**Kick-off: sidewalk delivery robot**

A delivery operator needs a four-wheeled robot that carries restaurant and grocery orders along city sidewalks, with a remote supervisor watching. We'll build 30 a year. It's a mid-priced working vehicle: cost matters, but a breakdown on the street costs more.

**Job**
- Carry 25 kg: four upright grocery bags, each 300 x 180 x 430 mm.
- Open only to the customer's code. Loading edge no higher than 750 mm; reach no deeper than 700 mm.
- Travel at 5 km/h or more, and run 3 hours at an average 200 W from a 24 V supply.
- Recharge overnight from a 120 V, 15 A outlet through a NEMA 5-15 cord, connector up to 39 mm across.

**Street**
- Climb 1:12 ramps laden. Keep all four wheels down across a 1:10 kerb flare.
- Survive a 50 mm step at full speed, and rolling off a 150 mm kerb at 1 m/s.
- Keep 80 mm ground clearance. Turn within a 2.2 m radius.
- Work in rain, spray and road grit.

**Size**
- Pass an 800 mm doorway. At most 1,450 mm long and 1,400 mm high.
- At most 160 kg empty, for the van's ramp.

**Safety and service**
- A bystander and the remote supervisor must each be able to stop it.
- It must hold on a ramp without power, yet be pushable by hand when dead.
- A fitter must be able to change a battery without a hoist.

**Given equipment**
The navigation team supplies the lidar: 103 mm diameter, 72 mm high, with a central 1/4-20 thread and two 4 mm dowel holes 88.9 mm apart. It needs an unbroken level view all round while driving.

We have a general metalworking and assembly shop, and the usual outside suppliers for castings, mouldings, extrusions, printed parts, gears, coatings and electronics.

# The design

## What the street asks

My mass budget is 125 kg empty. The pieces add up to nearer 143 kg, an estimate to be weighed, so I size for 168 kg laden.

- **Ramp:** 168 x 9.81 / 12 = 137 N, plus 33 N of rolling drag at 2 %. On a 165 mm wheel radius that is 28 N m.
- **Flare:** 1:10 across a 530 mm front track is 53 mm of twist.
- **Energy:** 200 W x 3 h = 600 Wh.
- **Kerbs:** I estimate 3.6 kN on a front tyre that meets a full kerb at 1 m/s, and 5.4 kN in each rear damper off a 150 mm kerb. Both need testing.
- **Everything on the body:** 3 g.

## Choosing the layout

| Question | Taken | Alternative | Why it loses |
|---|---|---|---|
| Turning | Steered front wheels | Skid steering | Scrub is 4 x 0.7 x 412 N x 0.45 m = 519 N m. Over a 560 mm track each side must push 927 N; its tyres grip at 577 N |
| Front axle | Beam rocking on a central pivot | Rigid beam | The 53 mm of twist lifts a wheel |
| Steering gear | On the beam | On the chassis | The tie rods lie 56 mm above the pivot. Rocking 7.1° shifts them 7 mm, which steers a 75 mm arm by 5° |
| Drive | Scooter transaxle | Two hub motors | Two controllers, and a releasable parking brake for each wheel |
| Loading | Hatch of one side and part of the roof | Roof lid | Bags go over a 1,050 mm wall; 750 is allowed |
| Batteries | Two sealed lead-acid, 15 kg each | Lithium | Lighter but dearer, and the mass limit is met without it |

The wheelbase is 900 mm. The batteries lie low between the axles, the electronics on a deck above them, and the cargo box on top.

## Driving and holding

The transaxle's 500 W motor turns at 2,016 rpm for 96 rpm at the wheels, or 6 km/h. It gives 2.37 N m; times 21, less 5 %, that is 47 N m against the 28 needed. The differential shares it between the wheels.

A spring-applied brake holds the robot without power. The ramp asks 137 x 0.165 / 21 = 1.1 N m of it. A lever frees it for pushing, and a switch on that lever prevents driving in this state.

## Keeping four wheels down

The front beam is 40 x 40 x 3 tube. It rocks 7.1° each way until it meets the ends of its saddle's floor, which gives 530 x sin 7.1° = 66 mm from wheel to wheel. A kerb blow passes through acetal pads 70 mm from the pivot. The beam yields at 235 MPa x 4.8 cm³ / 195 mm = 5.8 kN, above the 3.6 kN estimate. The saddle's front cheek is weaker, and is to be tested. The estimated blow puts 3.6 x 195 / 140 = 5.0 kN on one of its pads; its bending must be reckoned first, and ribs added if it yields.

The rear axle rides on a welded swing arm with two coil-over dampers. Each spring is squeezed by 18 mm at 29.5 N/mm, so it gives 530 N. The wheel has 15 mm of bump and 25 of droop. The skirt's arch stands about 32 mm above the tyre, which leaves 17 at full bump. Rubbers end the bump, and most tubes in that load path are S355.

## Steering through a kerb knock

Two front tyres twisting on the spot ask about 2 x 0.7 x 412 N x 25 mm = 14 N m. The gearmotor is rated at 30 N m and turns 45°/s. A 3.6 kN knock, 60 mm from the kingpin, makes 216 N m, which would break worm teeth. A torque limiter therefore slips at 45 N m. The angle sensor is on the output side, so a slip loses no angle. The worm's free end comes out at the front of the gearbox as an 8 mm square for a hand crank. It spins whenever the robot steers, so a rubber cap covers it.

The shaft turns 33.5° each way, which gives 40.5° at the inner wheel and 29° at the outer. They aim at turning centres 160 mm apart, so the tyres scrub a little at full lock.

## A body that opens, drains and lifts off

The hatch is hinged in the roof. Its edge swings 162 mm beyond the robot's side; a side-hung door would sweep the box's 840 mm length. Two 100 N gas springs act 42 mm from the hinge when shut, giving 8 N m against an estimated 14 N m of weight. It therefore stays shut, and is light to lift. Open, they give 10 N m and hold it up. A motor latch draws it onto hollow seals, and a keypad on the chamfer takes the code.

The body frame stands on six rubber mounts, and the skirts hang on that frame alone. Sponge tape or seals close the main seams from behind; deck, band and liner have drains.

## Materials and processes for 30 robots a year

No piece repays a mould or die at this volume. Flat blanks, straight cuts and plain turning decide the shapes.

| Family | Material | Process, and what it asks |
|---|---|---|
| Upper rails, main posts, cross members, swing tubes | S355 tube | Sawn, jig-drilled, welded; vents or drains in closed tubes |
| Lower rails, lower cross members, spines, front beam | S235 tube | The same |
| Saddle | S355, 6 mm | Laser, folded, holes reamed in line |
| Clevises, clamps, brackets | S235 | Laser, folded; one inside radius for each thickness |
| Skid | S235, 5 mm | Laser; both long edges bevelled for welding |
| Stub axles, steering shaft | S355 | Turned |
| Bushes, rub pads | Acetal | Turned; run dry |
| Body frame | 6063-T6 tube, 25 x 25 x 3 | Sawn, welded; screw holes drilled afterwards |
| Skins and panels | 5052-H32, mostly 2 mm | Laser, folded at 3 mm radius |
| Liner, divider, striker | Stainless 304 | Laser, folded; hand edges hemmed |
| Fenders, lidar arch, pod | PA12 | Powder printed; double curves cost no tool |

Wheels, transaxle, dampers, steering gearmotor, latch, gas springs, batteries and all electronics but the controller board are bought.

## Stopping and wiring

Stop button, radio relay, charger interlock and brake-lever switch lie in series in the supply of contactor and brake. Any one cuts both drives and the brake's coil; the computers stay on.

Most cables run above the deck. They cross to the swing arm near its pivot, to the beam behind the steering motor, and to the hatch along its hinge. Each crossing has a free loop with at least 20 mm to spare.

## Building and servicing

Weldments are finished and coated first. Then come the swing arm, front axle, wheels and batteries, the body frame with its electronics, panels and nose, and last the cargo box, skirts, liner and hatch.

For a battery, the fitter removes a skirt and a stop, takes off the leads, slackens the bar and slides the battery out sideways. The upper rail leaves only 22 mm above the battery, so the terminal screws are reached round its ends, where 51 mm are free beside each post. With the liner and the left skirt off and one plug drawn, the cargo box lifts off the electronics.

## Check against the brief

- **Payload space:** met. Each half of the bay is at least 345 x 540 mm and takes two bags. From floor to roof it is 530 mm, for bags of 430.
- **Loading edge and reach:** met, about 640 and 612 mm.
- **Locked to a code:** provided; forced opening to be tested.
- **Speed and ramp:** met by calculation, 6 km/h and 47 N m against 28.
- **Running time:** 1,200 Wh nominal for 600 used; to be tested on aged batteries.
- **Charging:** met. 25 Ah at 8 A takes just over 3 hours plus the final taper, through a NEMA 5-15 inlet whose 39.5 mm recess takes the 39 mm connector.
- **Flare:** met, 66 mm against 53.
- **Step:** to be tested. An estimated 3.3 kN in each damper puts 3,300 N x 215 / 3,900 mm³ = 182 MPa in the upper rails, against a yield of 355. Rails of 30 x 30 x 2 would reach 380. At the 9 mm mount hole over each rear post about 3,260 mm³ are left, which makes 218. The front axle has no springs: its load from step and kerb drop is still to be estimated, and beam and pivot reckoned with it.
- **Kerb drop:** to be tested. The upper rails carry each damper 215 mm behind the posts. At 30 x 30 x 2 they would reach 5,400 N x 215 / 1,865 mm³ = 620 MPa against a yield of 355, and the body's inertia on their rear ends takes off perhaps a third, which isn't enough. They therefore have the spines' 30 x 50 x 2 section, in S355: 5,400 N x 215 / 3,900 mm³ = 298 MPa, for about 1 kg more. At the mount hole it is 356, or about 237 if the inertia does take off a third; unless the drop test confirms that relief, the hole must move off the post or the wall be doubled there. The cross members at both ends of the dampers are reckoned with ends free to turn. The upper one reaches 5,400 N x 115 / 1,865 mm³ = 333 MPa. The swing arm's has a 3 mm wall and reaches 5,400 N x 107 / 1,650 mm³ = 350 MPa; 2.5 mm would give 398. That is close to the yield. The welded ends ease it, but by how much must be worked out before release; if too little, both need thicker walls. At full bump 17 mm remain between tyre and skirt. Dampers driven to their inner ends would take 10 of them and the rubber mounts perhaps 5, which leaves 2. The front lower cross member passes the kerb's edge by only about 3 mm, so a sloped steel skid leads the edge under it, and is to be proved in the drop test.
- **Ground clearance:** met, 99 mm under the axle clamps' bolts and about 97 at full bump.
- **Turning:** met, 900 / sin 29° + 60 + 48 = 1,964 mm.
- **Doorway:** met, 656 mm wide straight ahead and about 750 across the front wheels at full lock.
- **Length and height:** met, 1,264 mm (about 1,280 at full lock) and 1,251 mm.
- **Mass:** met on the 143 kg estimate, though over my own budget.
- **Rain and grit:** to be tested.
- **Two ways to stop:** met for the bystander; the radio relay's range to the supervisor is to be tested. The operator must say how far off the supervisor sits; beyond that range the stop loop needs a relay switched through the modem.
- **Pushing by hand:** provided, but the force isn't shown. Laden rolling drag is 33 N on the level; that of gears and motor has to be measured. The worm gear keeps the front wheels at the angle where they stopped, so they are first straightened with a hand crank on the worm's free end, with the breaker off. From full lock that takes 80 x 33.5 / 360 = 7.4 turns. At an assumed 40 % efficiency they ask 14 / (80 x 0.4) = 0.4 N m, plus the motor's drag. The crank isn't in the model yet; each van must carry one.
- **Holding on a ramp:** to be tested. The transaxle's order must name a brake torque above 1.1 N m.
- **Battery change:** met, no hoist. The reach to the terminal screws is tight, and is to be tried on the first robot.
- **Lidar view:** met. The window starts at 1,186 mm, and the highest antennas end at 1,131. The satellite antenna lies on the plate under the lidar. On the lidar's cap its 2.5 mm lead would hang past the window, 63 mm from the lidar's axis, and hide about 2°. The lidar now shades part of the antenna's sky, so its reception has to be tested. The open hatch rises to 1,487 mm and blocks part of the view, but only when parked.
- **Cost:** not costed.

design.py (build123d, millimetres) builds the pieces and their assembly, and ends with product, the parts list, where each made piece names the folder of its shop programs. Its other words: bodies: what moves as one, the first standing still; joins: how the copies of a body hold; joints: a tree, each at 0 in the pose drawn; stops: copies that meet at the end of a range; loops: pins that close a linkage; couples: gears, screws, belts and cables; rolls: how it runs on the floor; springs: their two ends; cables: drawn only; order: each copy with the way it comes from, and how far; show: about six seconds of the product at work; along: threaded on before the wire is fixed; carries: the load of its use; yearly: how many are made in a year; spec: the ratings, loads, sizes and flows of such a product; drives: what moves each axis; tools: tool points with their payload; unit: two parts of one bought reducer or screw. Part 1 of 6:

FILE: design.py
"""Four-wheeled sidewalk delivery robot. x to its right, y forward, z up; the origin is on the ground under the rear axle."""

import math
from functools import cache

from build123d import *


SIDES = (-1, 1)  # left, right
UP, DOWN, AHEAD, BACK, RIGHT, LEFT = (0, 0, 1), (0, 0, -1), (0, 1, 0), (0, -1, 0), (1, 0, 0), (-1, 0, 0)
CLEAR = {3: 3.4, 4: 4.5, 5: 5.5, 6: 6.6, 8: 8.4, 10: 10.5, 12: 12.3}  # clearance holes, by thread
PITCH = {3: 0.5, 4: 0.7, 5: 0.8, 6: 1, 8: 1.25, 10: 1.5, 12: 1.75}
CLINCH_HOLE = {3: 4.2, 4: 5.4, 5: 6.4, 6: 8.7}
RIVET_HOLE, RIVET_L = {5: 7, 6: 9}, 12  # blind rivet nuts in the tubes
SEAT_GRIP = 0.02  # of a bearing's outer ring in its seat
INSERT_D, INSERT_L = 5, 8  # heat-set insert M4
LEAD_IN, FORK_PLAY = 0.5, 0.4  # a fork is this much wider than what goes into it, and its bolt draws it shut
SKIN, BEND_R = 2, 3  # body sheet and its inside bend radius
BRACKET_T, BRACKET_R = 3, 4  # steel brackets

# ---- Wheels
TYRE_R, TYRE_W, BEAD_R, BEAD_W, RIM_R = 165, 96, 95, 76, 102
AXLE_Z, WHEELBASE, REAR_X, FRONT_X = TYRE_R, 900, 280, 265
SPOKES, TREAD_BLOCKS = 5, 24
REAR_HUB = (-35, 20)  # from the wheel's middle, outward
FRONT_HUB = (-19, 25)
HALF_SHAFT_D, WHEEL_KEY = 20, (6, 6, 40)  # key DIN 6885
HUB_BEARING = (17, 40, 12)  # 6203

# ---- Fenders
FENDER_WALL, FENDER_LIP_R, FENDER_KNEE_R, FENDER_EDGE_R = 3, 132, 152, 171
REAR_FENDER_LIP, REAR_FENDER_EDGE, REAR_FENDER_CROWN = -67, 25, 178
FRONT_FENDER_LIP, FRONT_FENDER_EDGE, FRONT_FENDER_CROWN = -60, 36, 178
FRONT_FENDER_LEAN = 43
FENDER_SCREW_R, FENDER_SCREW_ANGLES = 142, (-24, 0, 24)
STAY_R, STAY_T = FENDER_KNEE_R - 2, 5

# ---- Chassis of square steel tube
TUBE, TUBE_WALL, TUBE_R, VENT_D, POST_DRAIN_D = 30, 2, 3, 4, 8
CROSS_VENT = 25  # from a cross member's end, out of the span that the dampers bend
RAIL_X, UPPER_Z, LOWER_Z = 190, 370, 125
POST_Y = (300, 630)
SHOCK_CROSS_Y = 70
MOUNT_Y, MOUNT_D, MOUNT_H, MOUNT_PLATE, MOUNT_STUD = (-30, POST_Y[0], 787.5), 30, 15, 2, 15
RAIL_Y = (MOUNT_Y[0] - TUBE / 2, MOUNT_Y[-1] + TUBE / 2)  # ends in a mitre behind the front fenders, which rise past it
SPINE, SPINE_X, SPINE_Z = (TUBE, 50), 70, 155  # two of them carry the front axle, from the two cross members ahead of the batteries
SKID_T, SKID = 5, ((POST_Y[1] + TUBE / 2, LOWER_Z - TUBE / 2 + 1.5), (POST_Y[1] + TUBE / 2 + 38, SPINE_Z - SPINE[1] / 2))  # y and z of its underside
UPPER_RAIL = (TUBE, 50)  # carries a damper 215 mm behind the posts; its top is flush with the cross members
UPPER_RAIL_L, UPPER_RAIL_Z = RAIL_Y[1] - RAIL_Y[0], UPPER_Z + (TUBE - UPPER_RAIL[1]) / 2
CROSS_L, LOWER_CROSS_L = 2 * RAIL_X - TUBE, 2 * RAIL_X + TUBE
LOWER_RAIL_L = POST_Y[1] - POST_Y[0] - TUBE
MAIN_POST_L = UPPER_Z - LOWER_Z - UPPER_RAIL[1]
LUG_T = 4

# ---- Battery bay
BATTERY, BATTERY_RIB, TERMINAL, TERMINAL_H = (166, 198, 171), (6, 180, 12), (52, 75), 5  # the cases vary by 2
BATTERY_X = (BATTERY[0] + BATTERY_RIB[0]) / 2
BAY_Y, PAN_Z, PAN_W, PAN_H, PAN_FLANGE = sum(POST_Y) / 2, LOWER_Z + TUBE / 2, BATTERY[1] + 6, 24, 26
BATTERY_Z, PAN_TOP = PAN_Z + SKIN, PAN_Z + PAN_H + SKIN
BATTERY_BOLT_Y, BATTERY_ROD_L, BATTERY_BAR = 116, 170, (48, 256, 22)
BATTERY_STOP, BATTERY_STOP_BOLT_Y, BATTERY_STOP_SET = (36, 120, 28), 40, 4
BATTERY_STOP_X = BATTERY_X + BATTERY[0] / 2
PAN_EARTH = (-85, BAY_Y - BATTERY_BOLT_Y)

# ---- Swing arm
ARM_TUBE, ARM_X, ARM_Z, ARM_END_Y = 25, 180, 127, -112
PIVOT_Y = 250
SWING = (-3.4, 5.7)  # with 25 kg aboard, 15 mm of bump and 25 of droop at the wheel
SWING_CROSS_Y = (-90, 95, 205)
SWING_CROSS_L = 2 * ARM_X - ARM_TUBE
SWING_CROSS_WALL = 3  # the dampers stand on the middle one
FENDER_STUB_L = REAR_X + REAR_FENDER_LIP + FENDER_WALL - ARM_X - ARM_TUBE / 2
EYE_D, EYE_L, BUSH_D, BUSH_L, BUSH_FLANGE, SLEEVE_D = 30, 30, 18, 12, (26, 2), 14
SLEEVE_L = EYE_L + 2 * BUSH_FLANGE[1] + 0.4
PIVOT_FORK = SLEEVE_L + FORK_PLAY
AXLE_SEAT, CLAMP_W, CLAMP_T, CLAMP_R, CLAMP_BOLT_Y = 44, 25, 5, 6, 48
RUBBER_SQUEEZE = 0.5  # of the 4 mm wall of an axle rubber
CLAMP_SLEEVE = (12, CLEAR[8], ARM_TUBE)  # keeps a clamp's bolt from crushing the tube
CLAMP_H = 2 * (AXLE_Z - ARM_Z) - ARM_TUBE

# ---- Coil-over dampers
SHOCK_X, SHOCK_LUG_H, SHOCK_EYE_D, SHOCK_EYE_W, SHOCK_D = 60, 20.5, 20, 14, 28
SHOCK_SLEEVE = (12, 8.1, SHOCK_EYE_W + 0.4)  # is clamped in the fork, and the eye turns on it
SHOCK_TOP = Vector(0, SHOCK_CROSS_Y, UPPER_Z - TUBE / 2 - SHOCK_LUG_H)
SHOCK_FOOT = Vector(0, SWING_CROSS_Y[1], ARM_Z + ARM_TUBE / 2 + SHOCK_LUG_H)
SHOCK_L = (SHOCK_TOP - SHOCK_FOOT).length
PIVOT_AXIS = Axis((0, PIVOT_Y, ARM_Z), RIGHT)
SHOCK_STROKE = [(SHOCK_TOP - (SHOCK_FOOT - PIVOT_AXIS.position).rotate(Axis.X, a) - PIVOT_AXIS.position).length - SHOCK_L for a in SWING]
SPRING_D, SPRING_WIRE, SPRING_COILS, SPRING_L, SPRING_FREE, SPRING_SEAT = 46, 6, 7, 112, 130, 28  # 29.5 N/mm; 530 N as fitted carry robot and payload
COLLAR_D, COLLAR_H, COLLAR_PILOT, SHOCK_PITCH = 52, 10, (33, 4), 1.5
SPANNER_HOLE, SPANNER_ANGLES = (5, 5), (0, 180, 270)
BUMP_RUBBER, BUMP_GAP = (28, 12), 3  # it touches after 3 mm of the damper's stroke, and is squeezed to half at full bump

# ---- Transaxle; x across, then y and z from the axle
MOTOR_AT, MOTOR_R, MOTOR_X = (-82, 73), 48, (-94, 95)
LAY_AT, DIFF_X, CASE_X, AXLE_END = (-54, 34), -131, (-155, -94), 240
STAGES = (63 / 14, 70 / 15)  # 21:1
AXLE_BEARING, AXLE_BEARING_X = (20, 37, 9), (-171, -88)  # 6904 on each side of the differential
WHEEL_BEARING, WHEEL_BEARING_X, AXLE_BELL = (20, 47, 14), 223, (56, 22)  # 6204 in a bell at each end of the case, close to the hub
BRAKE_L, DRIVE_ENCODER_L = 40, 17

# ---- Front axle: a beam that rocks in a saddle, so that all four wheels stay on twisted ground
BEAM, BEAM_WALL, BEAM_R, BEAM_COPE = 40, 3, 4, 12  # bears 5.8 kN fore and aft on one tyre
BEAM_TOP, BEAM_EYE_L = AXLE_Z + BEAM / 2, 50
BEAM_SLEEVE_L = BEAM_EYE_L + SLEEVE_L - EYE_L
SADDLE_X, SADDLE_T, SADDLE_R, SADDLE_GAP, SADDLE_WINDOW = 95, 6, 8, 12, (130, 14)  # grit falls through the window
SADDLE_Y, SADDLE_DROP = (BEAM_SLEEVE_L + FORK_PLAY) / 2 + SADDLE_T, BEAM / 2 + SADDLE_GAP
ROLL = math.degrees(math.acos(BEAM / 2 / math.hypot(SADDLE_X, SADDLE_DROP)) - math.atan2(SADDLE_X, SADDLE_DROP))  # 66 mm from wheel to wheel; a 1:10 flare asks 53
PAD_D, PAD_HOLE, PAD_SPIGOT, PAD_H = 24, 10, 5, (BEAM_SLEEVE_L - BEAM) / 2
SPINE_L = WHEELBASE - SADDLE_Y - POST_Y[1] - TUBE / 2

# ---- Steering: gear, linkage and stops all ride on the beam, so that its rocking doesn't steer
KINGPIN_X, STEER = 205, 33.5
KINGPIN, STRUT_PIN = (12, 90, 10, 16, 18, 9), (8, 10, 6, 11, 13, 5.5)  # ISO 7379: diameter and length of shoulder, thread and head
BARREL_D, BARREL_L, BARREL_BORE, BARREL_MOUTH, PIN_BEARING = 42, 74, 27, 3, (12, 32, 10)  # 6201
BARREL_SEAT, SEAT_DEPTH = PIN_BEARING[1] - SEAT_GRIP, BARREL_MOUTH + PIN_BEARING[2]
THRUST_D, THRUST_T, PILOT_PLAY, SPACER_COLLAR = 18, 4, 0.4, 8
CLEVIS_T, CLEVIS_R, CLEVIS_W, CLEVIS_WEB = 5, 6, 70, 26
CLEVIS_H = BARREL_L + 2 * (THRUST_T - BARREL_MOUTH + CLEVIS_T) + FORK_PLAY
LEVER_T, LEVER_L, LEVER_INSET, PITMAN_SPREAD, LEVER_EYE_R = 5, 75, 14, 15, 12
LEVER_Z = AXLE_Z + CLEVIS_H / 2
BALL_W, ROD_END_L, ROD_ENGAGED, WASHER_T = 12, 36, 14, 1.6
BALL_Z = LEVER_Z + LEVER_T + WASHER_T + BALL_W / 2
TIE_ROD_L = KINGPIN_X - LEVER_INSET - PITMAN_SPREAD - 2 * (ROD_END_L - ROD_ENGAGED)
TIE_ROD_D, TIE_THREAD_L, TIE_RELIEF = 12, 24, (6.2, 3)
STOP_D, STOP_L, STOP_AT_BEAM = 18, 68, (160, -4)  # the inner wheel's steering arm meets it 2 degrees beyond the lock
STUB_SPIGOT_D, STUB_COLLAR_D, STUB_THREAD_L, STUB_RUN_OUT = 16, 24, 19, 3
STUB_COLLAR = FRONT_X + FRONT_HUB[0] - KINGPIN_X - CLEVIS_WEB - CLEVIS_T
STUB_JOURNAL = FRONT_HUB[1] - FRONT_HUB[0] - 1
BRIDGE_Z, BRIDGE_X, BRIDGE_L, BRIDGE_T, BRIDGE_R = 240, 62, 96, 4, 5
BRIDGE_TOP = BRIDGE_Z + BRIDGE_T
WORM_X, WORM_RATIO, GEARBOX_H, GEARBOX_SPIGOT, GEARBOX_PCD = 40, 80, 73, (60, 2.5), 75  # worm gearbox of size 040
HOLLOW_D, HOLLOW_BORE, STEERING_KEY = 30, 18, (6, 6, 50)  # its hollow shaft, key DIN 6885
CLUTCH_SLIP, CLUTCH_SLEEVE_D, CLUTCH_SPRING, CLUTCH_NUT = 45, 36, (46, 4), (45, 7)  # its torque limiter: N m at which the worm wheel slips; nut KM 6
CLUTCH_SPRING_Z = GEARBOX_H + 4
HOLLOW_Z = (BRIDGE_TOP - GEARBOX_SPIGOT[1], BRIDGE_TOP + CLUTCH_SPRING_Z + CLUTCH_SPRING[1] + CLUTCH_NUT[1] + 0.5)
GEARMOTOR_PLUG = (WORM_X, -180, -1)
SHAFT_FOOT_D, SHAFT_COLLAR_D, SHAFT_TOP, SHAFT_TAP = 20, 24, HOLLOW_Z[1] - 1, 20
ENCODER_CAP, ENCODER_FLANGE, ENCODER_ROOM, ENCODER_SCREW_X, ENCODER_EAR = (62, 32), (88, 5), (34, 29.5), 24, 3
CLUTCH_ROOM = (50, 17)
SHAFT_WASHER, LIMITER = (23, 8.4, 4), (8.8, 6.8)  # DIN 6340; steel sleeves carry the cap's bolts past the nylon

# ---- Body
HALF_W, REAR_Y, FRONT_Y = 310, -80, 760
FLOOR_Z, SILL_Z, ROOF_Z, CHAMFER = 515, 636, 1050, 100
INSIDE_X, MID_Y, SHOULDER_Z = HALF_W - SKIN, (REAR_Y + FRONT_Y) / 2, ROOF_Z - CHAMFER
SEAM = 3
DECK_Z, DECK_T, DECK_Y = UPPER_Z + TUBE / 2 + MOUNT_H, 3, (-78, 915)  # its three beams carry the body, and the sheet only the electronics
DECK_TOP, BAND_Z, BAND_END_Y, BAND_FLANGE_Y = DECK_Z + DECK_T, DECK_Z - SKIN, 192, -48
BAND_SCREW_Y, BAND_SCREW_Z = (-57, 60, 176), 498
BAND_DRAINS, BAND_DRAIN_D = [(s * 150, -85) for s in SIDES], 6
NOSE_Z, NOSE_LIP = 935, 16  # the shelf's rear edge is turned up, and seals on the cargo box
NOSE = ((FRONT_Y + SEAM, NOSE_Z), (892, NOSE_Z), (913, FLOOR_Z), (936, BAND_Z))
NOSE_SCREWS = ((-150, 900), (150, 900))
SONAR_X, SONAR_Z = (-250, -150, -50, 50, 150, 250), 600
SKIRT_Z, REAR_ARCH = 140, (4, 190, 165)
FRONT_ARCH = ((865, 358), (735, 293), (670, SKIRT_Z))  # clears a fender at full lock with the beam rocked
GROMMET_HOLE, SMALL_GROMMET_HOLE, GLAND_HOLE = 30, 12, 16.3
PANEL_HOLE = CLEAR[6]  # for the M5 screws in the welded frame, whose own holes are drilled after welding

# ---- Body frame of aluminium tube
FRAME, FRAME_WALL, FRAME_R = 25, 3, 2
FRAME_X, FRAME_Z = INSIDE_X - FRAME / 2, FLOOR_Z - FRAME / 2
FRAME_REAR_Y, UPRIGHT_Y, FRAME_CROSS_Y, FLOOR_SCREW_X = -70, MOUNT_Y[-1], (-5, 275, 710), 220
FRAME_RAIL_L, FRAME_CROSS_L = UPRIGHT_Y - FRAME / 2 - FRAME_REAR_Y, 2 * FRAME_X - FRAME
FRAME_LEG_L, UPRIGHT_L = FLOOR_Z - FRAME - DECK_TOP, NOSE_Z - SKIN - DECK_TOP
HANGER_Y, HANGER_L, HANGER_SCREW_Z = (MOUNT_Y[1], 600), 250, 168  # the skirts hang on the frame alone, so that it floats on its mounts
LEG_Y, SOCKET_HOLE = (MOUNT_Y[0], *HANGER_Y), 16  # a socket reaches each mount's nut through its deck beam
SEAM_Y, SEAM_TAPE, SEAM_TAPE_ROOM = BAND_END_Y + SEAM / 2, (3, 20), 2  # a leg with a sponge tape stands behind the seam of band and skirt
SEAM_ANGLE_X, SEAM_ANGLE_L = (270, INSIDE_X - FRAME_R), NOSE_Z - SKIN - FLOOR_Z  # carries the seal behind the seam of cargo box and skirt
RAIL_SCREW_Y, UPRIGHT_SCREW_Z, TAIL_SCREW = (230, 480, 745), (620, 870), (-20, 381)
SKIRT_SCREWS = [*[(y, FRAME_Z) for y in RAIL_SCREW_Y], *[(UPRIGHT_Y, z) for z in UPRIGHT_SCREW_Z], *[(y, HANGER_SCREW_Z) for y in HANGER_Y]]

# ---- Cargo box and hatch
HINGE_X, HINGE_Z, HINGE_GAP, HINGE_L, HINGE_KNUCKLES = 128, 1049.5, 4.5, 800, 20
HINGE_RIVET_X, HINGE_RIVET_Y, HINGE_RIVET_HOLE = 18, [MID_Y + k * 185 for k in range(-2, 3)], 4.1  # can't be undone from the street
HATCH_OPEN, HATCH_Z, LIP, LIP_GAP = 90, SILL_Z + SEAM, 20, 4
HATCH_HEM, STIFFENER_Y, LEDGE_X = 18, (150, 530), -255
SEAL_W, SEAL_GAP, END_SEAL_T, SILL_SEAL_T = 12, 4.5, 6.5, 4.5  # hollow, and squeezed by a third
NOSE_SEAL_L, NOSE_SEAL_X = 586, 13  # ends short of the hatch's lip
SIDE_SEAL_L, SIDE_SEAL_X = NOSE_Z + NOSE_LIP - SEAL_W - FLOOR_Z, HALF_W - LIP - LIP_GAP  # from the frame's rail up to the nose seal
WALL_SEAM, WALL_STRIP_W = 1.5, 16  # between the rear wall and the fixed side
BAND_SEAL, SILL_GUARD = (10, 4), (60, 1.5)
GUTTER_X, GUTTER_H, GUTTER_CLEAR, GUTTER_DAM = (112, 142), 16, 2, 3.5
PULL, PULL_Z, GRIP = (124, 30), 745, (92, 18)
KEYPAD, KEYPAD_SCREWS = (126, 96, 7), (100, 70)
LATCH_AT, LATCH_OPEN, LATCH_SCREWS = (-268, 622), 35, ((-270, MID_Y - 22), (-270, MID_Y + 22))
LATCH_FOOT, LATCH_JAW_X, LATCH_JAW_W, LATCH_PLAY = 584, -290, 15, 0.5
STRIKER_AT, STRIKER_PIN_D, STRIKER_EAR = (-280, 654), 8, 8  # the pin that the latch shuts in
STRIKER_W, STRIKER_STUD_Z, STRIKER_STUD_Y, STRIKER_SET = 60, 676, 12, 4
LINER_T, LINER_R, LINER_X, LINER_L, LINER_H, HEM = 0.6, 1, (-248, 302), 770, 100, 6
DIVIDER_T, DIVIDER_H, DIVIDER_FLANGE, DIVIDER_Y = 0.8, 200, 25, MID_Y - 6  # beside the latch's hook
LINER_Z, DRAIN_AT, DRAIN_D = FLOOR_Z + SKIN, (272, 640), 10
BOX_PLUG_AT, BOX_PLUG_L, RELEASE_AT, RELEASE_Z = (-266, 440), 46, (-268, MID_Y), 482  # reached with the left skirt off
STRUT_TOP, STRUT_FOOT, STRUT_BOSS, STRUT_EYE_W, STRUT_LUG_T = (70, 1020), (-40, 760), (20, 25, 160), 9, 12
STRUT_LUG_SCREW_X, STRUT_LUG_TAP = 14, 9
STRUT_L = math.dist(STRUT_TOP, STRUT_FOOT)
STRUT_STROKE = math.dist((HINGE_X + STRUT_TOP[1] - HINGE_Z, HINGE_Z + HINGE_X - STRUT_TOP[0]), STRUT_FOOT) - STRUT_L

# ---- Service panel: x, and height up its slope
LEAN = 15
LEANING = (0, -math.cos(math.radians(LEAN)), math.sin(math.radians(LEAN)))
PANEL = Plane((0, -94, 466), x_dir=RIGHT, z_dir=LEANING)
PANEL_SIZE, PANEL_GAP, PANEL_WINDOW = (612, 94), 1.5, (19, 289, 66)
GASKET_T, BAND_FACE = 2, -SKIN - 1.4  # one sponge gasket lies under both panels, squeezed by 30 %
PANEL_SCREWS = [(x, v) for x in (-218, -86, 86, 218) for v in (-40, 40)] + [(x, 0) for x in (-296, -11, 11, 296)]
GUARD_X, GUARD_D, GUARD_SPAN, GUARD_H, GUARD_R, GUARD_TAP = (-280, -24, 26, 137, 218, 280), 8, 50, 28, 12, 8
DATA_AT, BREAKER_AT, GAUGE_AT, TOGGLE_AT, START_AT = (-247, 0), (-174, 0), (-69, 0), (65, 0), (101, 0)
STOP_AT, RESET_AT, LAMP_AT, WHIP_AT = (176, 2), (160, -23), (200, -23), (250, 0)
BREAKER_BODY, BREAKER_R, BREAKER_SCREW_X, SMALL_BUSH, SMALL_HOLE = 42, 12, 29.5, 6.35, 6.5  # bushes of 1/4 inch
INLET_AT, INLET_D, INLET_SCREW, INLET_BRACKET_W, INLET_BOLT = (60, -94, 348), 44, 28, 86, (32, -64)
INLET, INLET_L, BOOT_L, BOOT_EARTH = Plane(INLET_AT, x_dir=RIGHT, z_dir=LEANING), 38, 62, 14  # leans, so that a plug passes over the fan plate

# ---- Fan plate
GRILLE = Plane((0, -169, 269), x_dir=RIGHT, z_dir=LEANING)
GRILLE_SIZE, GRILLE_TAB, FAN_SWITCH_AT = (274, 132), (-100, -43, 38), (-81, 85)
FAN, FAN_T, FAN_X, FAN_SCREW, FAN_GAP = 120, 25, 69, 105, 7
GRILLE_HOLE, GRILLE_RINGS = 4.5, ((6, 3), (15, 9), (24, 15), (33, 21), (42, 27), (51, 33))
GRILLE_SCREW, GRILLE_BOLT_X = (45, 27), 18
FAN_BRACKET_T, FAN_BRACKET_R = 6, 8

# ---- Rear pod and antenna bar
POD_W, POD_NOSE_W, POD_DEPTH, POD_Z, POD_WALL = 92, 52, 88, (914, 1009), 3
POD_SCREWS, POD_CABLE_Z, POD_CABLE_OUT = ((-30, 992), (30, 992)), 964, 18
POD_LENS = Plane((0, REAR_Y - POD_DEPTH + 8, POD_Z[0] + 22), x_dir=RIGHT, z_dir=(0, -44, -16))
CAMERA_D, CAMERA_L, LENS_RECESS = 20, 45, (36, 1.5)
BAR_T, BAR_W, BAR_SCREWS, REAR_ANTENNA = 5, 82, ((-30, -134), (30, -134)), (126, -158)
BAR_FOOT_X, BAR_FOOT_Z, BAR_BRACKET_T, ANTENNA_WASHER = (-36, 0, 36), 1017, 3, (48, 16.5, 1.5)

# ---- Sensor head
HEAD_Z, HEAD_T, HEAD_X, HEAD_FRONT_Y = 1028, 4, 302, 895
HEAD_TOP = HEAD_Z + HEAD_T
HEAD_POSTS, HEAD_POST_D, HEAD_POST_TAP = [(s * x, y) for s in SIDES for x, y in ((287, 864), (180, 815))], 14, 12
VISOR_Y, STEREO_Z, STEREO_EYES, STEREO_SCREWS = 876, 960, (-60, 60), ((-40, 852), (40, 852))
ANTENNAS, SHORT_ANTENNA = ((-230, 820), (230, 820)), (-140, 848)
SATELLITE_AT = (190, 865)  # on the head plate, so that its lead stays below the lidar's window
ANTENNA_D, ANTENNA_H, SHORT_ANTENNA_H = 36, 76, 56
LIDAR_Y, LIDAR_D, LIDAR_H, LIDAR_WINDOW, LIDAR_DOWEL = 852, 103, 72, (19, 53), 44.45
ARCH_H, ARCH_W, ARCH_LEG, ARCH_DEPTH, CAP_H = 135, 148, 26, 56, 12
ARCH_SCREWS = [(s * (ARCH_W - ARCH_LEG) / 2, y) for s in SIDES for y in (-16, 16)]
CORNER_AT, CORNER_YAW, CORNER_PITCH, CORNER_DROP = (284, 884), 25, 30, (12, 31)
CORNER_PIN_X, CORNER_PIN_D, CORNER_PIN_HOLE = 10, 3, 3.2  # two pins keep a camera's aim
IMU_SCREWS, RADIO_AT, RADIO_SCREW_Y = ((-20, LIDAR_Y), (20, LIDAR_Y)), (114, 835), 10
HEAD_GROMMET, LIDAR_GLAND, SHELF_GROMMETS = (0, 790), (-34, 784), (*ANTENNAS, SHORT_ANTENNA, (0, 817))

# ---- Electronics on the deck: x, y, length, width, height, sockets, fins
UNITS = {
    "Contactor": ([(-215, 60)], 64, 44, 40, 4, 0),
    "Fuse box": ([(-65, 70)], 170, 70, 34, 12, 0),
    "Branch fuse": ([(-240, 115), (-110, 15)], 40, 30, 22, 2, 0),
    "Charger": ([(192, 110)], 110, 190, 42, 5, 9),
    "Drive controller": ([(-195, 200)], 130, 100, 36, 5, 11),
    "Stop receiver": ([(215, 250)], 60, 40, 22, 2, 0),
    "Converter": ([(x, 400) for x in (-125, -45, 35, 115)], 50, 64, 24, 2, 5),
    "Steering controller": ([(-195, 520)], 70, 56, 24, 4, 6),
    "Router": ([(-40, 520)], 110, 80, 28, 6, 0),
    "Modem": ([(-195, 640)], 100, 70, 26, 7, 0),
    "Computer": ([(165, 580)], 170, 170, 42, 11, 15),
}
UNIT_FLANGE, UNIT_EAR, SOCKET_PITCH, SOCKET_H = 2.5, 12, 14, 6
BAY_FANS, BAY_FAN, BAY_FAN_SCREW, FAN_GUARD_T, FILTER, FILTER_EAR = ((110, 718), (238, 362)), 80, 71.5, 1, (84, 10), 3
BAY_VENTS = ((-238, 362), (-35, 145))  # the fans' air leaves downward, through the same louvred filters by which it comes in
DECK_DRAINS = [(s * 296, y) for s in SIDES for y in (20, 250, 740, 830)]
BATTERY_GROMMET, DRIVE_GROMMET, STEER_GROMMET = (-85, 338), (103, 150), (-60, WHEELBASE + GEARMOTOR_PLUG[1])
MAINS_GLAND, MOTOR_GLANDS, DECK_EARTHS = (INLET_AT[0], 15), ((84, 116), (109, 116)), ((90, 70), (-40, 340))
PIERCED = {  # closed grommets: x, y and diameter of each cable that they are pierced for
    "Head grommet": ((-8, 2, 4), (8, 2, 3)),
    "Shelf grommet": ((-8, 2, 4), (8, 2, 3), (0, -7, 5), (0, 8, 3.5)),
    "Antenna grommet": ((0, 0, 4), (7, 0, 2.5)),
    "Short antenna grommet": ((0, 0, 4),),
    "Battery grommet": ((-5, -2, 7), (5, -2, 7), (0, 8, 3.5)),
    "Drive grommet": ((8, 0, 3.5), (4, 8, 4), (-5, 7, 3)),
    "Steering grommet": ((0, 0, 6), (0, 8, 4)),
}
BOARD_AT, BOARD, BOARD_R, BOARD_HOLE_D, BOARD_SPACER, BOARD_STUD = (-10, 215), (160, 90, 1.6), 3, 3.2, 8, 4
BOARD_HOLES = [(x, s * y) for x, y in ((-75, 40), (0, 26), (75, 40)) for s in SIDES]
BOARD_PLUGS = {
    name: (x, y)
    for y, row in (
        (-37, {"supply": -64, "contactor": -52, "receiver": -38, "charger": -20, "stop button": -2, "brake": 13, "motor fans": 25, "drive encoder": 37, "start button": 52, "lamp": 65}),
        (37, {"drive controller": -62, "steering controller": -49, "latch": -32, "bay fans": -15, "sonar": 0, "steering encoder": 15, "computer": 30, "mode switch": 47, "reset": 62}),
    )
    for name, x in row.items()
}


# ======== Sketches and features that many pieces share


def outline(*corners):
    """A polygon; a corner's third value is its radius."""
    area = sum(a[0] * b[1] - b[0] * a[1] for a, b in zip(corners, corners[1:] + corners[:1]))
    with BuildSketch() as sketch:
        Polygon(*[c[:2] for c in (corners if area > 0 else corners[::-1])], align=None)
        for corner in corners:
            if len(corner) > 2:
                fillet(sketch.vertices().sort_by_distance((*corner[:2], 0))[0], corner[2])
    return sketch.sketch


def beside(path, gap):
    """The path that runs gap to the left of this one."""
    normals = [Vector(a[1] - b[1], b[0] - a[0]).normalized() for a, b in zip(path, path[1:])]
    shifts = [(m + n) * (gap / (1 + m.dot(n))) for m, n in zip(normals[:1] + normals, normals + normals[-1:])]
    return [(p[0] + s.X, p[1] + s.Y) for p, s in zip(path, shifts)]


def folded(path, t=SKIN, r=BEND_R):
    """The section of a folded sheet that lies to the left of the path, with inside radius r."""
    face, back = list(path), beside(path, t)
    for k, (a, b, c) in enumerate(zip(path, path[1:], path[2:]), 1):
        turns_left = (b[0] - a[0]) * (c[1] - b[1]) > (b[1] - a[1]) * (c[0] - b[0])
        face[k], back[k] = (*face[k], r + t * turns_left), (*back[k], r + t * (not turns_left))
    return outline(*face, *back[::-1])


def hull(*circles):
    """What a band round these circles (x, y, r; anticlockwise) encloses."""
    pairs = list(zip(circles, circles[1:] + circles[:1]))
    ways = [math.atan2(b[1] - a[1], b[0] - a[0]) - math.acos((a[2] - b[2]) / math.dist(a[:2], b[:2])) for a, b in pairs]
    on = lambda c, way: (c[0] + c[2] * math.cos(way), c[1] + c[2] * math.sin(way))
    with BuildSketch() as sketch:
        with BuildLine():
            for (a, b), before, way in zip(pairs, ways[-1:] + ways, ways):
                ThreePointArc(on(a, before), on(a, before + (way - before) % math.tau / 2), on(a, way))
                Line(on(a, way), on(b, way))
        make_face()
    return sketch.sketch


def polar(r, degrees):
    return r * math.cos(math.radians(degrees)), r * math.sin(math.radians(degrees))


def square(size):
    """The four corners of a centred square or rectangle."""
    w, h = size if isinstance(size, tuple) else (size, size)
    return [(sx * w / 2, sy * h / 2) for sx in SIDES for sy in SIDES]


def along_x(sketch, x0, x1, mode=Mode.ADD):
    extrude(Plane.YZ.offset(x0) * sketch, amount=x1 - x0, dir=RIGHT, mode=mode)


def along_y(sketch, y0, y1, mode=Mode.ADD):
    extrude(Plane.XZ.offset(-y0) * sketch, amount=y1 - y0, dir=AHEAD, mode=mode)


def along_z(sketch, z0, z1, mode=Mode.ADD):
    extrude(Plane.XY.offset(z0) * sketch, amount=z1 - z0, dir=UP, mode=mode)


def turn(*corners, mode=Mode.ADD):
    """Revolves a half section (radius, z) about z."""
    revolve(Plane.XZ * outline(*corners), Axis.Z, mode=mode)


def block(xs, ys, zs, mode=Mode.ADD):
    with Locations((sum(xs) / 2, sum(ys) / 2, sum(zs) / 2)):
        Box(*(abs(b - a) for a, b in (xs, ys, zs)), mode=mode)


def rods(d, length, *starts, way=UP, mode=Mode.ADD):
    with Locations(*[Plane(Vector(start), z_dir=way) for start in starts]):
        Cylinder(d / 2, length, align=(Align.CENTER, Align.CENTER, Align.MIN), mode=mode)


def holes(d, depth, *starts, way=UP):
    rods(d, depth, *starts, way=way, mode=Mode.SUBTRACT)


def cut_circles(d, *spots):
    with Locations(*spots):
        Circle(d / 2, mode=Mode.SUBTRACT)


def hexagon(flats, z0, z1):
    with BuildSketch() as sketch:
        RegularPolygon(flats / 2, 6, major_radius=False)
    along_z(sketch.sketch, z0, z1)


def box_tube(size, wall, r, length):
    w, h = size if isinstance(size, tuple) else (size, size)
    with BuildSketch() as section:
        RectangleRounded(w, h, r)
        if r > wall:
            RectangleRounded(w - 2 * wall, h - 2 * wall, r - wall, mode=Mode.SUBTRACT)
        else:
            Rectangle(w - 2 * wall, h - 2 * wall, mode=Mode.SUBTRACT)
    along_z(section.sketch, 0, length)


def vent(size, wall, z):
    """Lets air and water out of a tube that is welded shut; it lies in the underside."""
    holes(VENT_D, wall + 1, (0, -size / 2, z), way=AHEAD)


def ring(outer, bore, length, edge=LEAD_IN):
    """The half section of a plain bush with broken edges."""
    a, b = bore / 2, outer / 2
    return [(a + edge, 0), (b - edge, 0), (b, edge), (b, length - edge), (b - edge, length), (a + edge, length), (a, length - edge), (a, edge)]


def tray(xs, ys, height, t, r, corner):
    """A floor with four walls, which end this far short of each corner."""
    (x0, x1), (y0, y1) = xs, ys
    along_y(folded([(x0, height), (x0, 0), (x1, 0), (x1, height)], t, r), y0 + corner, y1 - corner)
    along_x(folded([(y0, height), (y0, 0), (y1, 0), (y1, height)], t, r), x0 + corner, x1 - corner)


# ======== Chassis


def vented_tube(length, size=TUBE, wall=TUBE_WALL, r=TUBE_R):
    with BuildPart() as tube:
        box_tube(size, wall, r, length)
        vent(size, wall, length / 2)
    return tube.part


def make_upper_rail():
    top = -UPPER_RAIL[1] / 2
    with BuildPart() as rail:
        box_tube(UPPER_RAIL, TUBE_WALL, TUBE_R, UPPER_RAIL_L)
        split(bisect_by=Plane((0, top, UPPER_RAIL_L), z_dir=(0, 1, 1)), keep=Keep.BOTTOM)
        holes(RIVET_HOLE[6], TUBE_WALL, *[(0, top, y - RAIL_Y[0]) for y in MOUNT_Y], way=AHEAD)
    return rail.part


def make_cross_member():
    with BuildPart() as member:
        box_tube(TUBE, TUBE_WALL, TUBE_R, CROSS_L)
        vent(TUBE, TUBE_WALL, CROSS_VENT)
    return member.part


def make_lower_cross_member():
    """The posts that stand on it drain through its top wall, and out of its open ends."""
    with BuildPart() as member:
        box_tube(TUBE, TUBE_WALL, TUBE_R, LOWER_CROSS_L)
        holes(POST_DRAIN_D, TUBE_WALL, *[(0, TUBE / 2, LOWER_CROSS_L / 2 + s * RAIL_X) for s in SIDES], way=BACK)
    return member.part


def make_lower_rail():
    with BuildPart() as rail:
        box_tube(TUBE, TUBE_WALL, TUBE_R, LOWER_RAIL_L)
        holes(RIVET_HOLE[6], TUBE_WALL, *[(0, TUBE / 2, LOWER_RAIL_L / 2 + s * BATTERY_STOP_BOLT_Y) for s in SIDES], way=BACK)
        vent(TUBE, TUBE_WALL, LOWER_RAIL_L / 2)
    return rail.part


def make_main_post():
    """The upper rail closes its top."""
    with BuildPart() as post:
        box_tube(TUBE, TUBE_WALL, TUBE_R, MAIN_POST_L)
    return post.part


def make_spine():
    with BuildPart() as spine:
        box_tube(SPINE, TUBE_WALL, TUBE_R, SPINE_L)
        vent(SPINE[1], TUBE_WALL, SPINE_L / 2)
    return spine.part


def make_skid():
    """Leads a kerb's edge from the spines down under the lower cross member."""
    (y0, z0), (y1, z1) = SKID
    slant = SKID_T * math.dist(*SKID)
    with BuildPart() as skid_plate:
        along_x(outline((y0, z0), (y1, z1), (y1 - slant / (z1 - z0), z1), (y0, z0 + slant / (y1 - y0))), -LOWER_CROSS_L / 2, LOWER_CROSS_L / 2)
    return skid_plate.part


def make_saddle():
    """Its cheeks carry the beam's pivot, and the rub pads in line with the spines; the ends of its floor stop the beam."""
    foot, top = -SADDLE_DROP - SADDLE_T, BEAM / 2
    with BuildPart() as saddle:
        along_x(folded([(-SADDLE_Y, top), (-SADDLE_Y, foot), (SADDLE_Y, foot), (SADDLE_Y, top)], SADDLE_T, SADDLE_R), -SADDLE_X, SADDLE_X)
        holes(PIVOT_SLEEVE[1], 2 * SADDLE_Y, (0, -SADDLE_Y, 0), way=AHEAD)
        holes(PAD_HOLE, 2 * SADDLE_Y, *[(s * SPINE_X, -SADDLE_Y, 0) for s in SIDES], way=AHEAD)
        with BuildSketch(Plane.XY.offset(foot)):
            SlotOverall(*SADDLE_WINDOW)
        extrude(amount=SADDLE_T, mode=Mode.SUBTRACT)
    return saddle.part


def make_front_beam():
    """Its front and rear walls, which take a kerb's blow, are pierced only where the eye is welded in."""
    (stop_x, stop_y), middle = STOP_AT_BEAM, KINGPIN_X - BEAM_COPE
    with BuildPart() as beam:
        box_tube(BEAM, BEAM_WALL, BEAM_R, 2 * middle)
        holes(BARREL_D, BEAM, *[(0, -BEAM / 2, middle + s * KINGPIN_X) for s in SIDES], way=AHEAD)
        holes(EYE_D + 0.2, BEAM, (-BEAM / 2, 0, middle), way=RIGHT)
        holes(STOP_D + 0.2, BEAM, *[(stop_y, -BEAM / 2, middle + s * stop_x) for s in SIDES], way=AHEAD)
        holes(VENT_D, BEAM_WALL, *[(0, -BEAM / 2, middle + s * (SADDLE_X + BEAM / 2)) for s in SIDES], way=AHEAD)
    return beam.part


def rub_pad_profile():
    """Radius and z from the tip of the spigot to the face that rubs."""
    spigot, r = (PAD_HOLE + 0.08) / 2, PAD_D / 2
    return [(spigot - LEAD_IN, -PAD_SPIGOT), (spigot, LEAD_IN - PAD_SPIGOT), (spigot, 0), (r, 0), (r, PAD_H - 1), (r - 1, PAD_H)]


def make_rub_pad():
    """Sits in a cheek of the saddle, and takes a kerb's blow on one wheel from the beam."""
    with BuildPart() as pad:
        shaft(rub_pad_profile())
    return pad.part


def make_barrel():
    """Carries the two bearings of a kingpin."""
    with BuildPart() as barrel:
        turn(*ring(BARREL_D, BARREL_SEAT, BARREL_L))
        rods(BARREL_SEAT, BARREL_L - 2 * SEAT_DEPTH, (0, 0, SEAT_DEPTH))
        holes(BARREL_BORE, BARREL_L, (0, 0, 0))
    return barrel.part


def lug(reach, r, bolt):
    with BuildPart() as plate:
        with BuildSketch():
            Circle(r)
            Rectangle(2 * r, reach, align=(Align.CENTER, Align.MAX))
            Circle(bolt / 2, mode=Mode.SUBTRACT)
        extrude(amount=LUG_T / 2, both=True)
    return plate.part


def make_pivot_lug():
    return lug(POST_Y[0] - TUBE / 2 - PIVOT_Y, 14, 10.4)


def make_shock_lug():
    return lug(SHOCK_LUG_H, 11, CLEAR[8])


def make_steering_stop():
    with BuildPart() as stop:
        Cylinder(STOP_D / 2, STOP_L, align=(Align.CENTER, Align.CENTER, Align.MIN))
    return stop.part


def make_floor_pan():
    """A channel that is open to both sides: with a skirt and a stop off, and the bar slackened, a battery slides out."""
    wall, edge = PAN_W / 2 + SKIN, PAN_W / 2 + SKIN + PAN_FLANGE
    with BuildPart() as pan:
        along_x(folded([(-edge, PAN_H), (-wall, PAN_H), (-wall, 0), (wall, 0), (wall, PAN_H), (edge, PAN_H)]), -LOWER_CROSS_L / 2, LOWER_CROSS_L / 2)
        holes(CLINCH_HOLE[6], SKIN, *[(0, s * BATTERY_BOLT_Y, PAN_H) for s in SIDES])
        holes(CLINCH_HOLE[4], SKIN, (PAN_EARTH[0], PAN_EARTH[1] - BAY_Y, PAN_H))
        holes(RIVET_HOLE[6] + 3, SKIN, *[(x, y, 0) for x, y in square((2 * RAIL_X, 2 * BATTERY_STOP_BOLT_Y))])
    return pan.part


def make_battery_rib():
    """Keeps the batteries apart, so that they can swell."""
    width, length, height = BATTERY_RIB
    with BuildPart() as rib:
        Box(width, height, length, align=(Align.CENTER, Align.CENTER, Align.MIN))
    return rib.part


def make_battery_stop():
    """Its slots let it be set against the battery."""
    foot, length, height = BATTERY_STOP
    with BuildPart() as stop:
        along_y(folded([(0, height), (0, 0), (foot, 0)], BRACKET_T, BRACKET_R), -length / 2, length / 2)
        with BuildSketch():
            with Locations(*[(RAIL_X - BATTERY_STOP_X, s * BATTERY_STOP_BOLT_Y) for s in SIDES]):
                SlotCenterToCenter(BATTERY_STOP_SET, CLEAR[6])
        extrude(amount=BRACKET_T, mode=Mode.SUBTRACT)
    return stop.part


def make_battery_bar():
    width, length, height = BATTERY_BAR
    with BuildPart() as bar:
        along_y(folded([(-width / 2, height), (-width / 2, 0), (width / 2, 0), (width / 2, height)]), -length / 2, length / 2)
        holes(CLEAR[6], SKIN, *[(0, s * BATTERY_BOLT_Y, 0) for s in SIDES])
    return bar.part


# ======== Swing arm and suspension

ARM_COPE = 9  # from the pivot to the tube's sawn end


def make_swing_tube():
    with BuildPart() as tube:
        box_tube(ARM_TUBE, TUBE_WALL, TUBE_R, PIVOT_Y - ARM_COPE - ARM_END_Y)
        holes(EYE_D, ARM_TUBE, (-ARM_TUBE / 2, 0, PIVOT_Y - ARM_END_Y), way=RIGHT)
        holes(CLAMP_SLEEVE[0] + 0.1, ARM_TUBE, *[(0, -ARM_TUBE / 2, s * CLAMP_BOLT_Y - ARM_END_Y) for s in SIDES], way=AHEAD)
    return tube.part


def make_swing_cross_member():
    with BuildPart() as member:
        box_tube(ARM_TUBE, SWING_CROSS_WALL, TUBE_R, SWING_CROSS_L)
        holes(RIVET_HOLE[6], SWING_CROSS_WALL, *[(-ARM_TUBE / 2, 0, SWING_CROSS_L / 2 + s * GRILLE_BOLT_X) for s in SIDES], way=RIGHT)
        vent(ARM_TUBE, SWING_CROSS_WALL, CROSS_VENT)
    return member.part


def make_fender_stub():
    return vented_tube(FENDER_STUB_L, ARM_TUBE)


def make_pivot_eye():
    with BuildPart() as eye:
        turn(*ring(EYE_D, BUSH_D, EYE_L))
    return eye.part


def make_beam_eye():
    with BuildPart() as eye:
        turn(*ring(EYE_D, BUSH_D, BEAM_EYE_L))
    return eye.part


BUSH_SEAT_D, BUSH_BORE = BUSH_D + 0.08, SLEEVE_D + 0.2  # the bore closes by the grip when the bush is pressed in


def make_pivot_bush():
    flange_d, flange_t = BUSH_FLANGE
    with BuildPart() as bush:
        turn((BUSH_BORE / 2, -flange_t), (flange_d / 2, -flange_t), (flange_d / 2, 0), (BUSH_SEAT_D / 2, 0), (BUSH_SEAT_D / 2, BUSH_L - LEAD_IN), (BUSH_SEAT_D / 2 - LEAD_IN, BUSH_L), (BUSH_BORE / 2, BUSH_L))
    return bush.part


def spacer(outer, bore, length):
    with BuildPart() as tube:
        Cylinder(outer / 2, length, align=(Align.CENTER, Align.CENTER, Align.MIN))
        chamfer(tube.edges().filter_by(GeomType.CIRCLE), LEAD_IN)
        holes(bore, length, (0, 0, 0))
    return tube.part


PIVOT_SLEEVE = (SLEEVE_D, 10.2, SLEEVE_L)
BEAM_SLEEVE = (*PIVOT_SLEEVE[:2], BEAM_SLEEVE_L)
HUB_BORE = HUB_BEARING[1] - 6
BARREL_SPACER = (THRUST_D, 12.2, BARREL_L - 2 * SEAT_DEPTH, BARREL_BORE - PILOT_PLAY)
HUB_SPACER = (23, 17.2, FRONT_HUB[1] - FRONT_HUB[0] - 2 * HUB_BEARING[2], HUB_BORE - PILOT_PLAY)


def make_pivot_sleeve():
    return spacer(*PIVOT_SLEEVE)


def make_beam_sleeve():
    return spacer(*BEAM_SLEEVE)


def make_clamp_sleeve():
    return spacer(*CLAMP_SLEEVE)


def make_axle_clamp():
    half, end = CLAMP_H / 2, CLAMP_BOLT_Y + 13
    with BuildPart() as clamp:
        along_x(folded([(-end, 0), (-half, 0), (-half, CLAMP_H), (half, CLAMP_H), (half, 0), (end, 0)], CLAMP_T, CLAMP_R), -CLAMP_W / 2, CLAMP_W / 2)
        holes(CLEAR[8], CLAMP_T, *[(0, s * CLAMP_BOLT_Y, 0) for s in SIDES])
    return clamp.part


def make_spring():
    with BuildPart() as spring:
        rods(SPRING_D, SPRING_L, (0, 0, 0))
        holes(SPRING_D - 2 * SPRING_WIRE, SPRING_L, (0, 0, 0))
    return spring.part


def make_spring_collar():
    """Screws onto the damper, M28 x 1.5, and sets the ride height; a pin spanner turns it and a set screw locks it."""
    (pilot_d, pilot_h), (d, depth) = COLLAR_PILOT, SPANNER_HOLE
    with BuildPart() as collar:
        turn((SHOCK_D / 2, -COLLAR_H), (COLLAR_D / 2 - LEAD_IN, -COLLAR_H), (COLLAR_D / 2, LEAD_IN - COLLAR_H), (COLLAR_D / 2, 0), (pilot_d / 2, 0), (pilot_d / 2, pilot_h - LEAD_IN), (pilot_d / 2 - LEAD_IN, pilot_h), (SHOCK_D / 2, pilot_h))
        holes(4, COLLAR_D / 2, (0, 0, -COLLAR_H / 2), way=AHEAD)
        with BuildPart(mode=Mode.PRIVATE) as drilled:
            turn((0, -depth - 0.3 * d), (d / 2, -depth), (d / 2, 1), (0, 1))
        with Locations(*[Rot(0, 0, angle) * Pos(COLLAR_D / 2, 0, -COLLAR_H / 2) * Rot(0, 90, 0) for angle in SPANNER_ANGLES]):
            add(drilled.part, mode=Mode.SUBTRACT)
    return collar.part


def fender_stay(corners, lean):
    with BuildPart() as stay:
        with BuildSketch():
            add(outline(*corners))
            Circle(STAY_R, mode=Mode.INTERSECT)
            with Locations(*[polar(FENDER_SCREW_R, 90 + lean + a) for a in FENDER_SCREW_ANGLES]):
                Circle(4 / 2, mode=Mode.SUBTRACT)
        extrude(amount=STAY_T / 2, both=True)
    return stay.part


def make_rear_fender_stay():
    return fender_stay([(75, -58, 5), (118, -58, 5), (125, 160), (-80, 160), (-72, 112, 5), (30, 112, 30), (75, 60, 30)], 0)


def make_front_fender_stay():
    foot = LEVER_Z + LEVER_T - AXLE_Z
    return fender_stay([(-24, foot), (-24, 160), (-160, 160), (-160, 42), (-122, 42, 5), (-92, 76, 12), (-58, foot + 12, 10), (-58, foot)], FRONT_FENDER_LEAN)


def fender(lip, edge, crown, trim):
    """A crowned shell round the tyre with a flat lip on the inner side; trim is its outline from behind."""
    wall, knee = FENDER_WALL, FENDER_KNEE_R
    outside = [(lip, knee), (lip + 10, crown - 11), (lip + 32, crown - 2), (-5, crown), (edge, FENDER_EDGE_R)]
    inside = [(lip + wall, knee)] + beside(outside, -wall)[1:-1] + [(edge, FENDER_EDGE_R - wall)]
    with BuildPart() as shell:
        with BuildSketch():
            with BuildLine():
                for curve in (outside, inside):
                    Spline(*curve, tangents=[(0, 1), (2, -1)])
                Polyline(outside[0], (lip, FENDER_LIP_R), (lip + wall, FENDER_LIP_R), inside[0])
                Line(outside[-1], inside[-1])
            make_face()
        revolve(axis=Axis.X, revolution_arc=180)
        along_y(outline(*trim), -2 * crown, 2 * crown, mode=Mode.INTERSECT)
        holes(CLEAR[4], wall, *[(lip, *polar(FENDER_SCREW_R, 90 + a)) for a in FENDER_SCREW_ANGLES], way=RIGHT)
    return shell.part


def make_rear_fender():
    return fender(REAR_FENDER_LIP, REAR_FENDER_EDGE, REAR_FENDER_CROWN, [(-70, 190), (-70, 70), (-44, 72, 6), (-31, 22, 10), (19, 22, 10), (28, 85), (28, 190)])


def make_front_fender():
    return fender(FRONT_FENDER_LIP, FRONT_FENDER_EDGE, FRONT_FENDER_CROWN, [(-63, 190), (-63, 102, 2), (30, 102, 10), (40, 125), (40, 190)])


FAN_FOOT_Y = SWING_CROSS_Y[0] - ARM_TUBE / 2 - FAN_BRACKET_T

def make_fan_bracket():
    """A leg with a bar at each end: one behind the fan plate, one on the swing arm's last cross member."""
    behind = lambda v: tuple(GRILLE.from_local_coords((0, v, -SKIN)))[1:]
    leg, (screw_x, screw_v) = 22, GRILLE_SCREW
    with BuildPart() as bracket:
        along_x(folded([behind(screw_v), behind(-GRILLE_SIZE[1] / 2 - 4), (FAN_FOOT_Y, ARM_Z + 42), (FAN_FOOT_Y, ARM_Z)], FAN_BRACKET_T, FAN_BRACKET_R), -leg / 2, leg / 2)
        with BuildSketch(Plane.XZ.offset(-FAN_FOOT_Y)):
            with Locations((0, ARM_Z)):
                SlotCenterToCenter(2 * GRILLE_BOLT_X, 20)
                cut_circles(CLEAR[6], *[(s * GRILLE_BOLT_X, 0) for s in SIDES])
        extrude(amount=-FAN_BRACKET_T)
        with BuildSketch(GRILLE.offset(-SKIN)):
            with Locations((0, screw_v)):
                SlotCenterToCenter(2 * screw_x, 20)
            with Locations(*[(s * screw_x, screw_v) for s in SIDES]):
                Circle(5 / 2, mode=Mode.SUBTRACT)
        extrude(amount=-FAN_BRACKET_T)
    return bracket.part


def make_fan_plate():
    (w, h), (tab0, tab1, tab_h) = GRILLE_SIZE, GRILLE_TAB
    fan_holes = [p for r, n in GRILLE_RINGS for p in (polar(r, 360 * k / n - 90) for k in range(n))]
    fan_holes = [(x, y) for x, y in fan_holes if not (x > 9 and y > 17)]  # the bracket's screw has this corner
    with BuildPart() as plate:
        with BuildSketch():
            add(outline(*[(x, y, 9) for x, y in ((-w / 2, -h / 2), (w / 2, -h / 2), (w / 2, h / 2), (tab1, h / 2), (tab1, h / 2 + tab_h), (tab0, h / 2 + tab_h), (tab0, h / 2), (-w / 2, h / 2))]))
            with Locations(*[(s * (FAN_X - x), y) for s in SIDES for x, y in fan_holes]):
                Circle(GRILLE_HOLE / 2, mode=Mode.SUBTRACT)
            with Locations(*[(s * FAN_X + x, y) for s in SIDES for x, y in square(FAN_SCREW)]):
                Circle(CLEAR[4] / 2, mode=Mode.SUBTRACT)
            with Locations(*[(s * GRILLE_SCREW[0], GRILLE_SCREW[1]) for s in SIDES]):
                Circle(CLEAR[5] / 2, mode=Mode.SUBTRACT)
            with Locations(FAN_SWITCH_AT):
                Circle(SMALL_HOLE / 2, mode=Mode.SUBTRACT)
        extrude(amount=-SKIN)
    return plate.part


# ======== Steering


def collared_profile(outer, length, collar):
    """Radius and z of a spacer whose collar keeps it in the middle of its bore until the pin comes."""
    r, start = outer / 2, (length - SPACER_COLLAR) / 2
    half = [(r - LEAD_IN, 0), (r, LEAD_IN), (r, start), (collar / 2 - LEAD_IN, start), (collar / 2, start + LEAD_IN)]
    return half + [(radius, length - z) for radius, z in half[::-1]]


def collared_spacer(outer, bore, length, collar):
    with BuildPart() as tube:
        shaft(collared_profile(outer, length, collar))
        holes(bore, length, (0, 0, 0))
    return tube.part


def make_barrel_spacer():
    return collared_spacer(*BARREL_SPACER)


def make_hub_spacer():
    return collared_spacer(*HUB_SPACER)


def thrust_washer_profile():
    """Its foot stands on the inner ring; its rim lies in the barrel's mouth, centres it and keeps the dirt out."""
    foot, rim = THRUST_D / 2, (PIN_BEARING[1] - PILOT_PLAY) / 2
    return [(foot, 0), (foot, LEAD_IN), (rim, LEAD_IN), (rim, THRUST_T - 1), (rim - 1, THRUST_T)]


def make_thrust_washer():
    with BuildPart() as washer:
        shaft(thrust_washer_profile())
        holes(BARREL_SPACER[1], THRUST_T, (0, 0, 0))
    return washer.part


def make_clevis():
    web, half = CLEVIS_WEB + CLEVIS_T, CLEVIS_H / 2
    with BuildPart() as clevis:
        along_y(folded([(-CLEVIS_W, -half), (web, -half), (web, half), (-CLEVIS_W, half)], CLEVIS_T, CLEVIS_R), -CLEVIS_W / 2, CLEVIS_W / 2)
        along_z(outline((-18, -CLEVIS_W / 2, 14), (2 * web, -CLEVIS_W / 2), (2 * web, CLEVIS_W / 2), (-18, CLEVIS_W / 2, 14)), -half, half, mode=Mode.INTERSECT)
        holes(CLEAR[12], CLEVIS_H, (0, 0, -half))
        holes(STUB_SPIGOT_D + 0.2, CLEVIS_T, (CLEVIS_WEB, 0, 0), way=RIGHT)
    return clevis.part


def stub_axle_profile():
    """Radius and z from the spigot's end to the thread's tip; z = 0 is the clevis's outer face."""
    journal, thread, end = (HUB_BEARING[0] - 0.01) / 2, 12 / 2, STUB_COLLAR + STUB_JOURNAL
    tip = end + STUB_RUN_OUT + STUB_THREAD_L
    return [(STUB_SPIGOT_D / 2 - LEAD_IN, -CLEVIS_T), (STUB_SPIGOT_D / 2, LEAD_IN - CLEVIS_T), (STUB_SPIGOT_D / 2, 0), (STUB_COLLAR_D / 2, 0), (STUB_COLLAR_D / 2, STUB_COLLAR), (journal, STUB_COLLAR),
            (journal, end - LEAD_IN), (journal - LEAD_IN, end), (thread, end), (thread, tip - 1.2), (thread - 1.2, tip)]


def shaft(profile):
    turn((0, profile[0][1]), *profile, (0, profile[-1][1]))


def relief(d, width, z):
    """The groove in which a thread runs out."""
    turn((d / 2, z), (d, z), (d, z + width), (d / 2, z + width), mode=Mode.SUBTRACT)
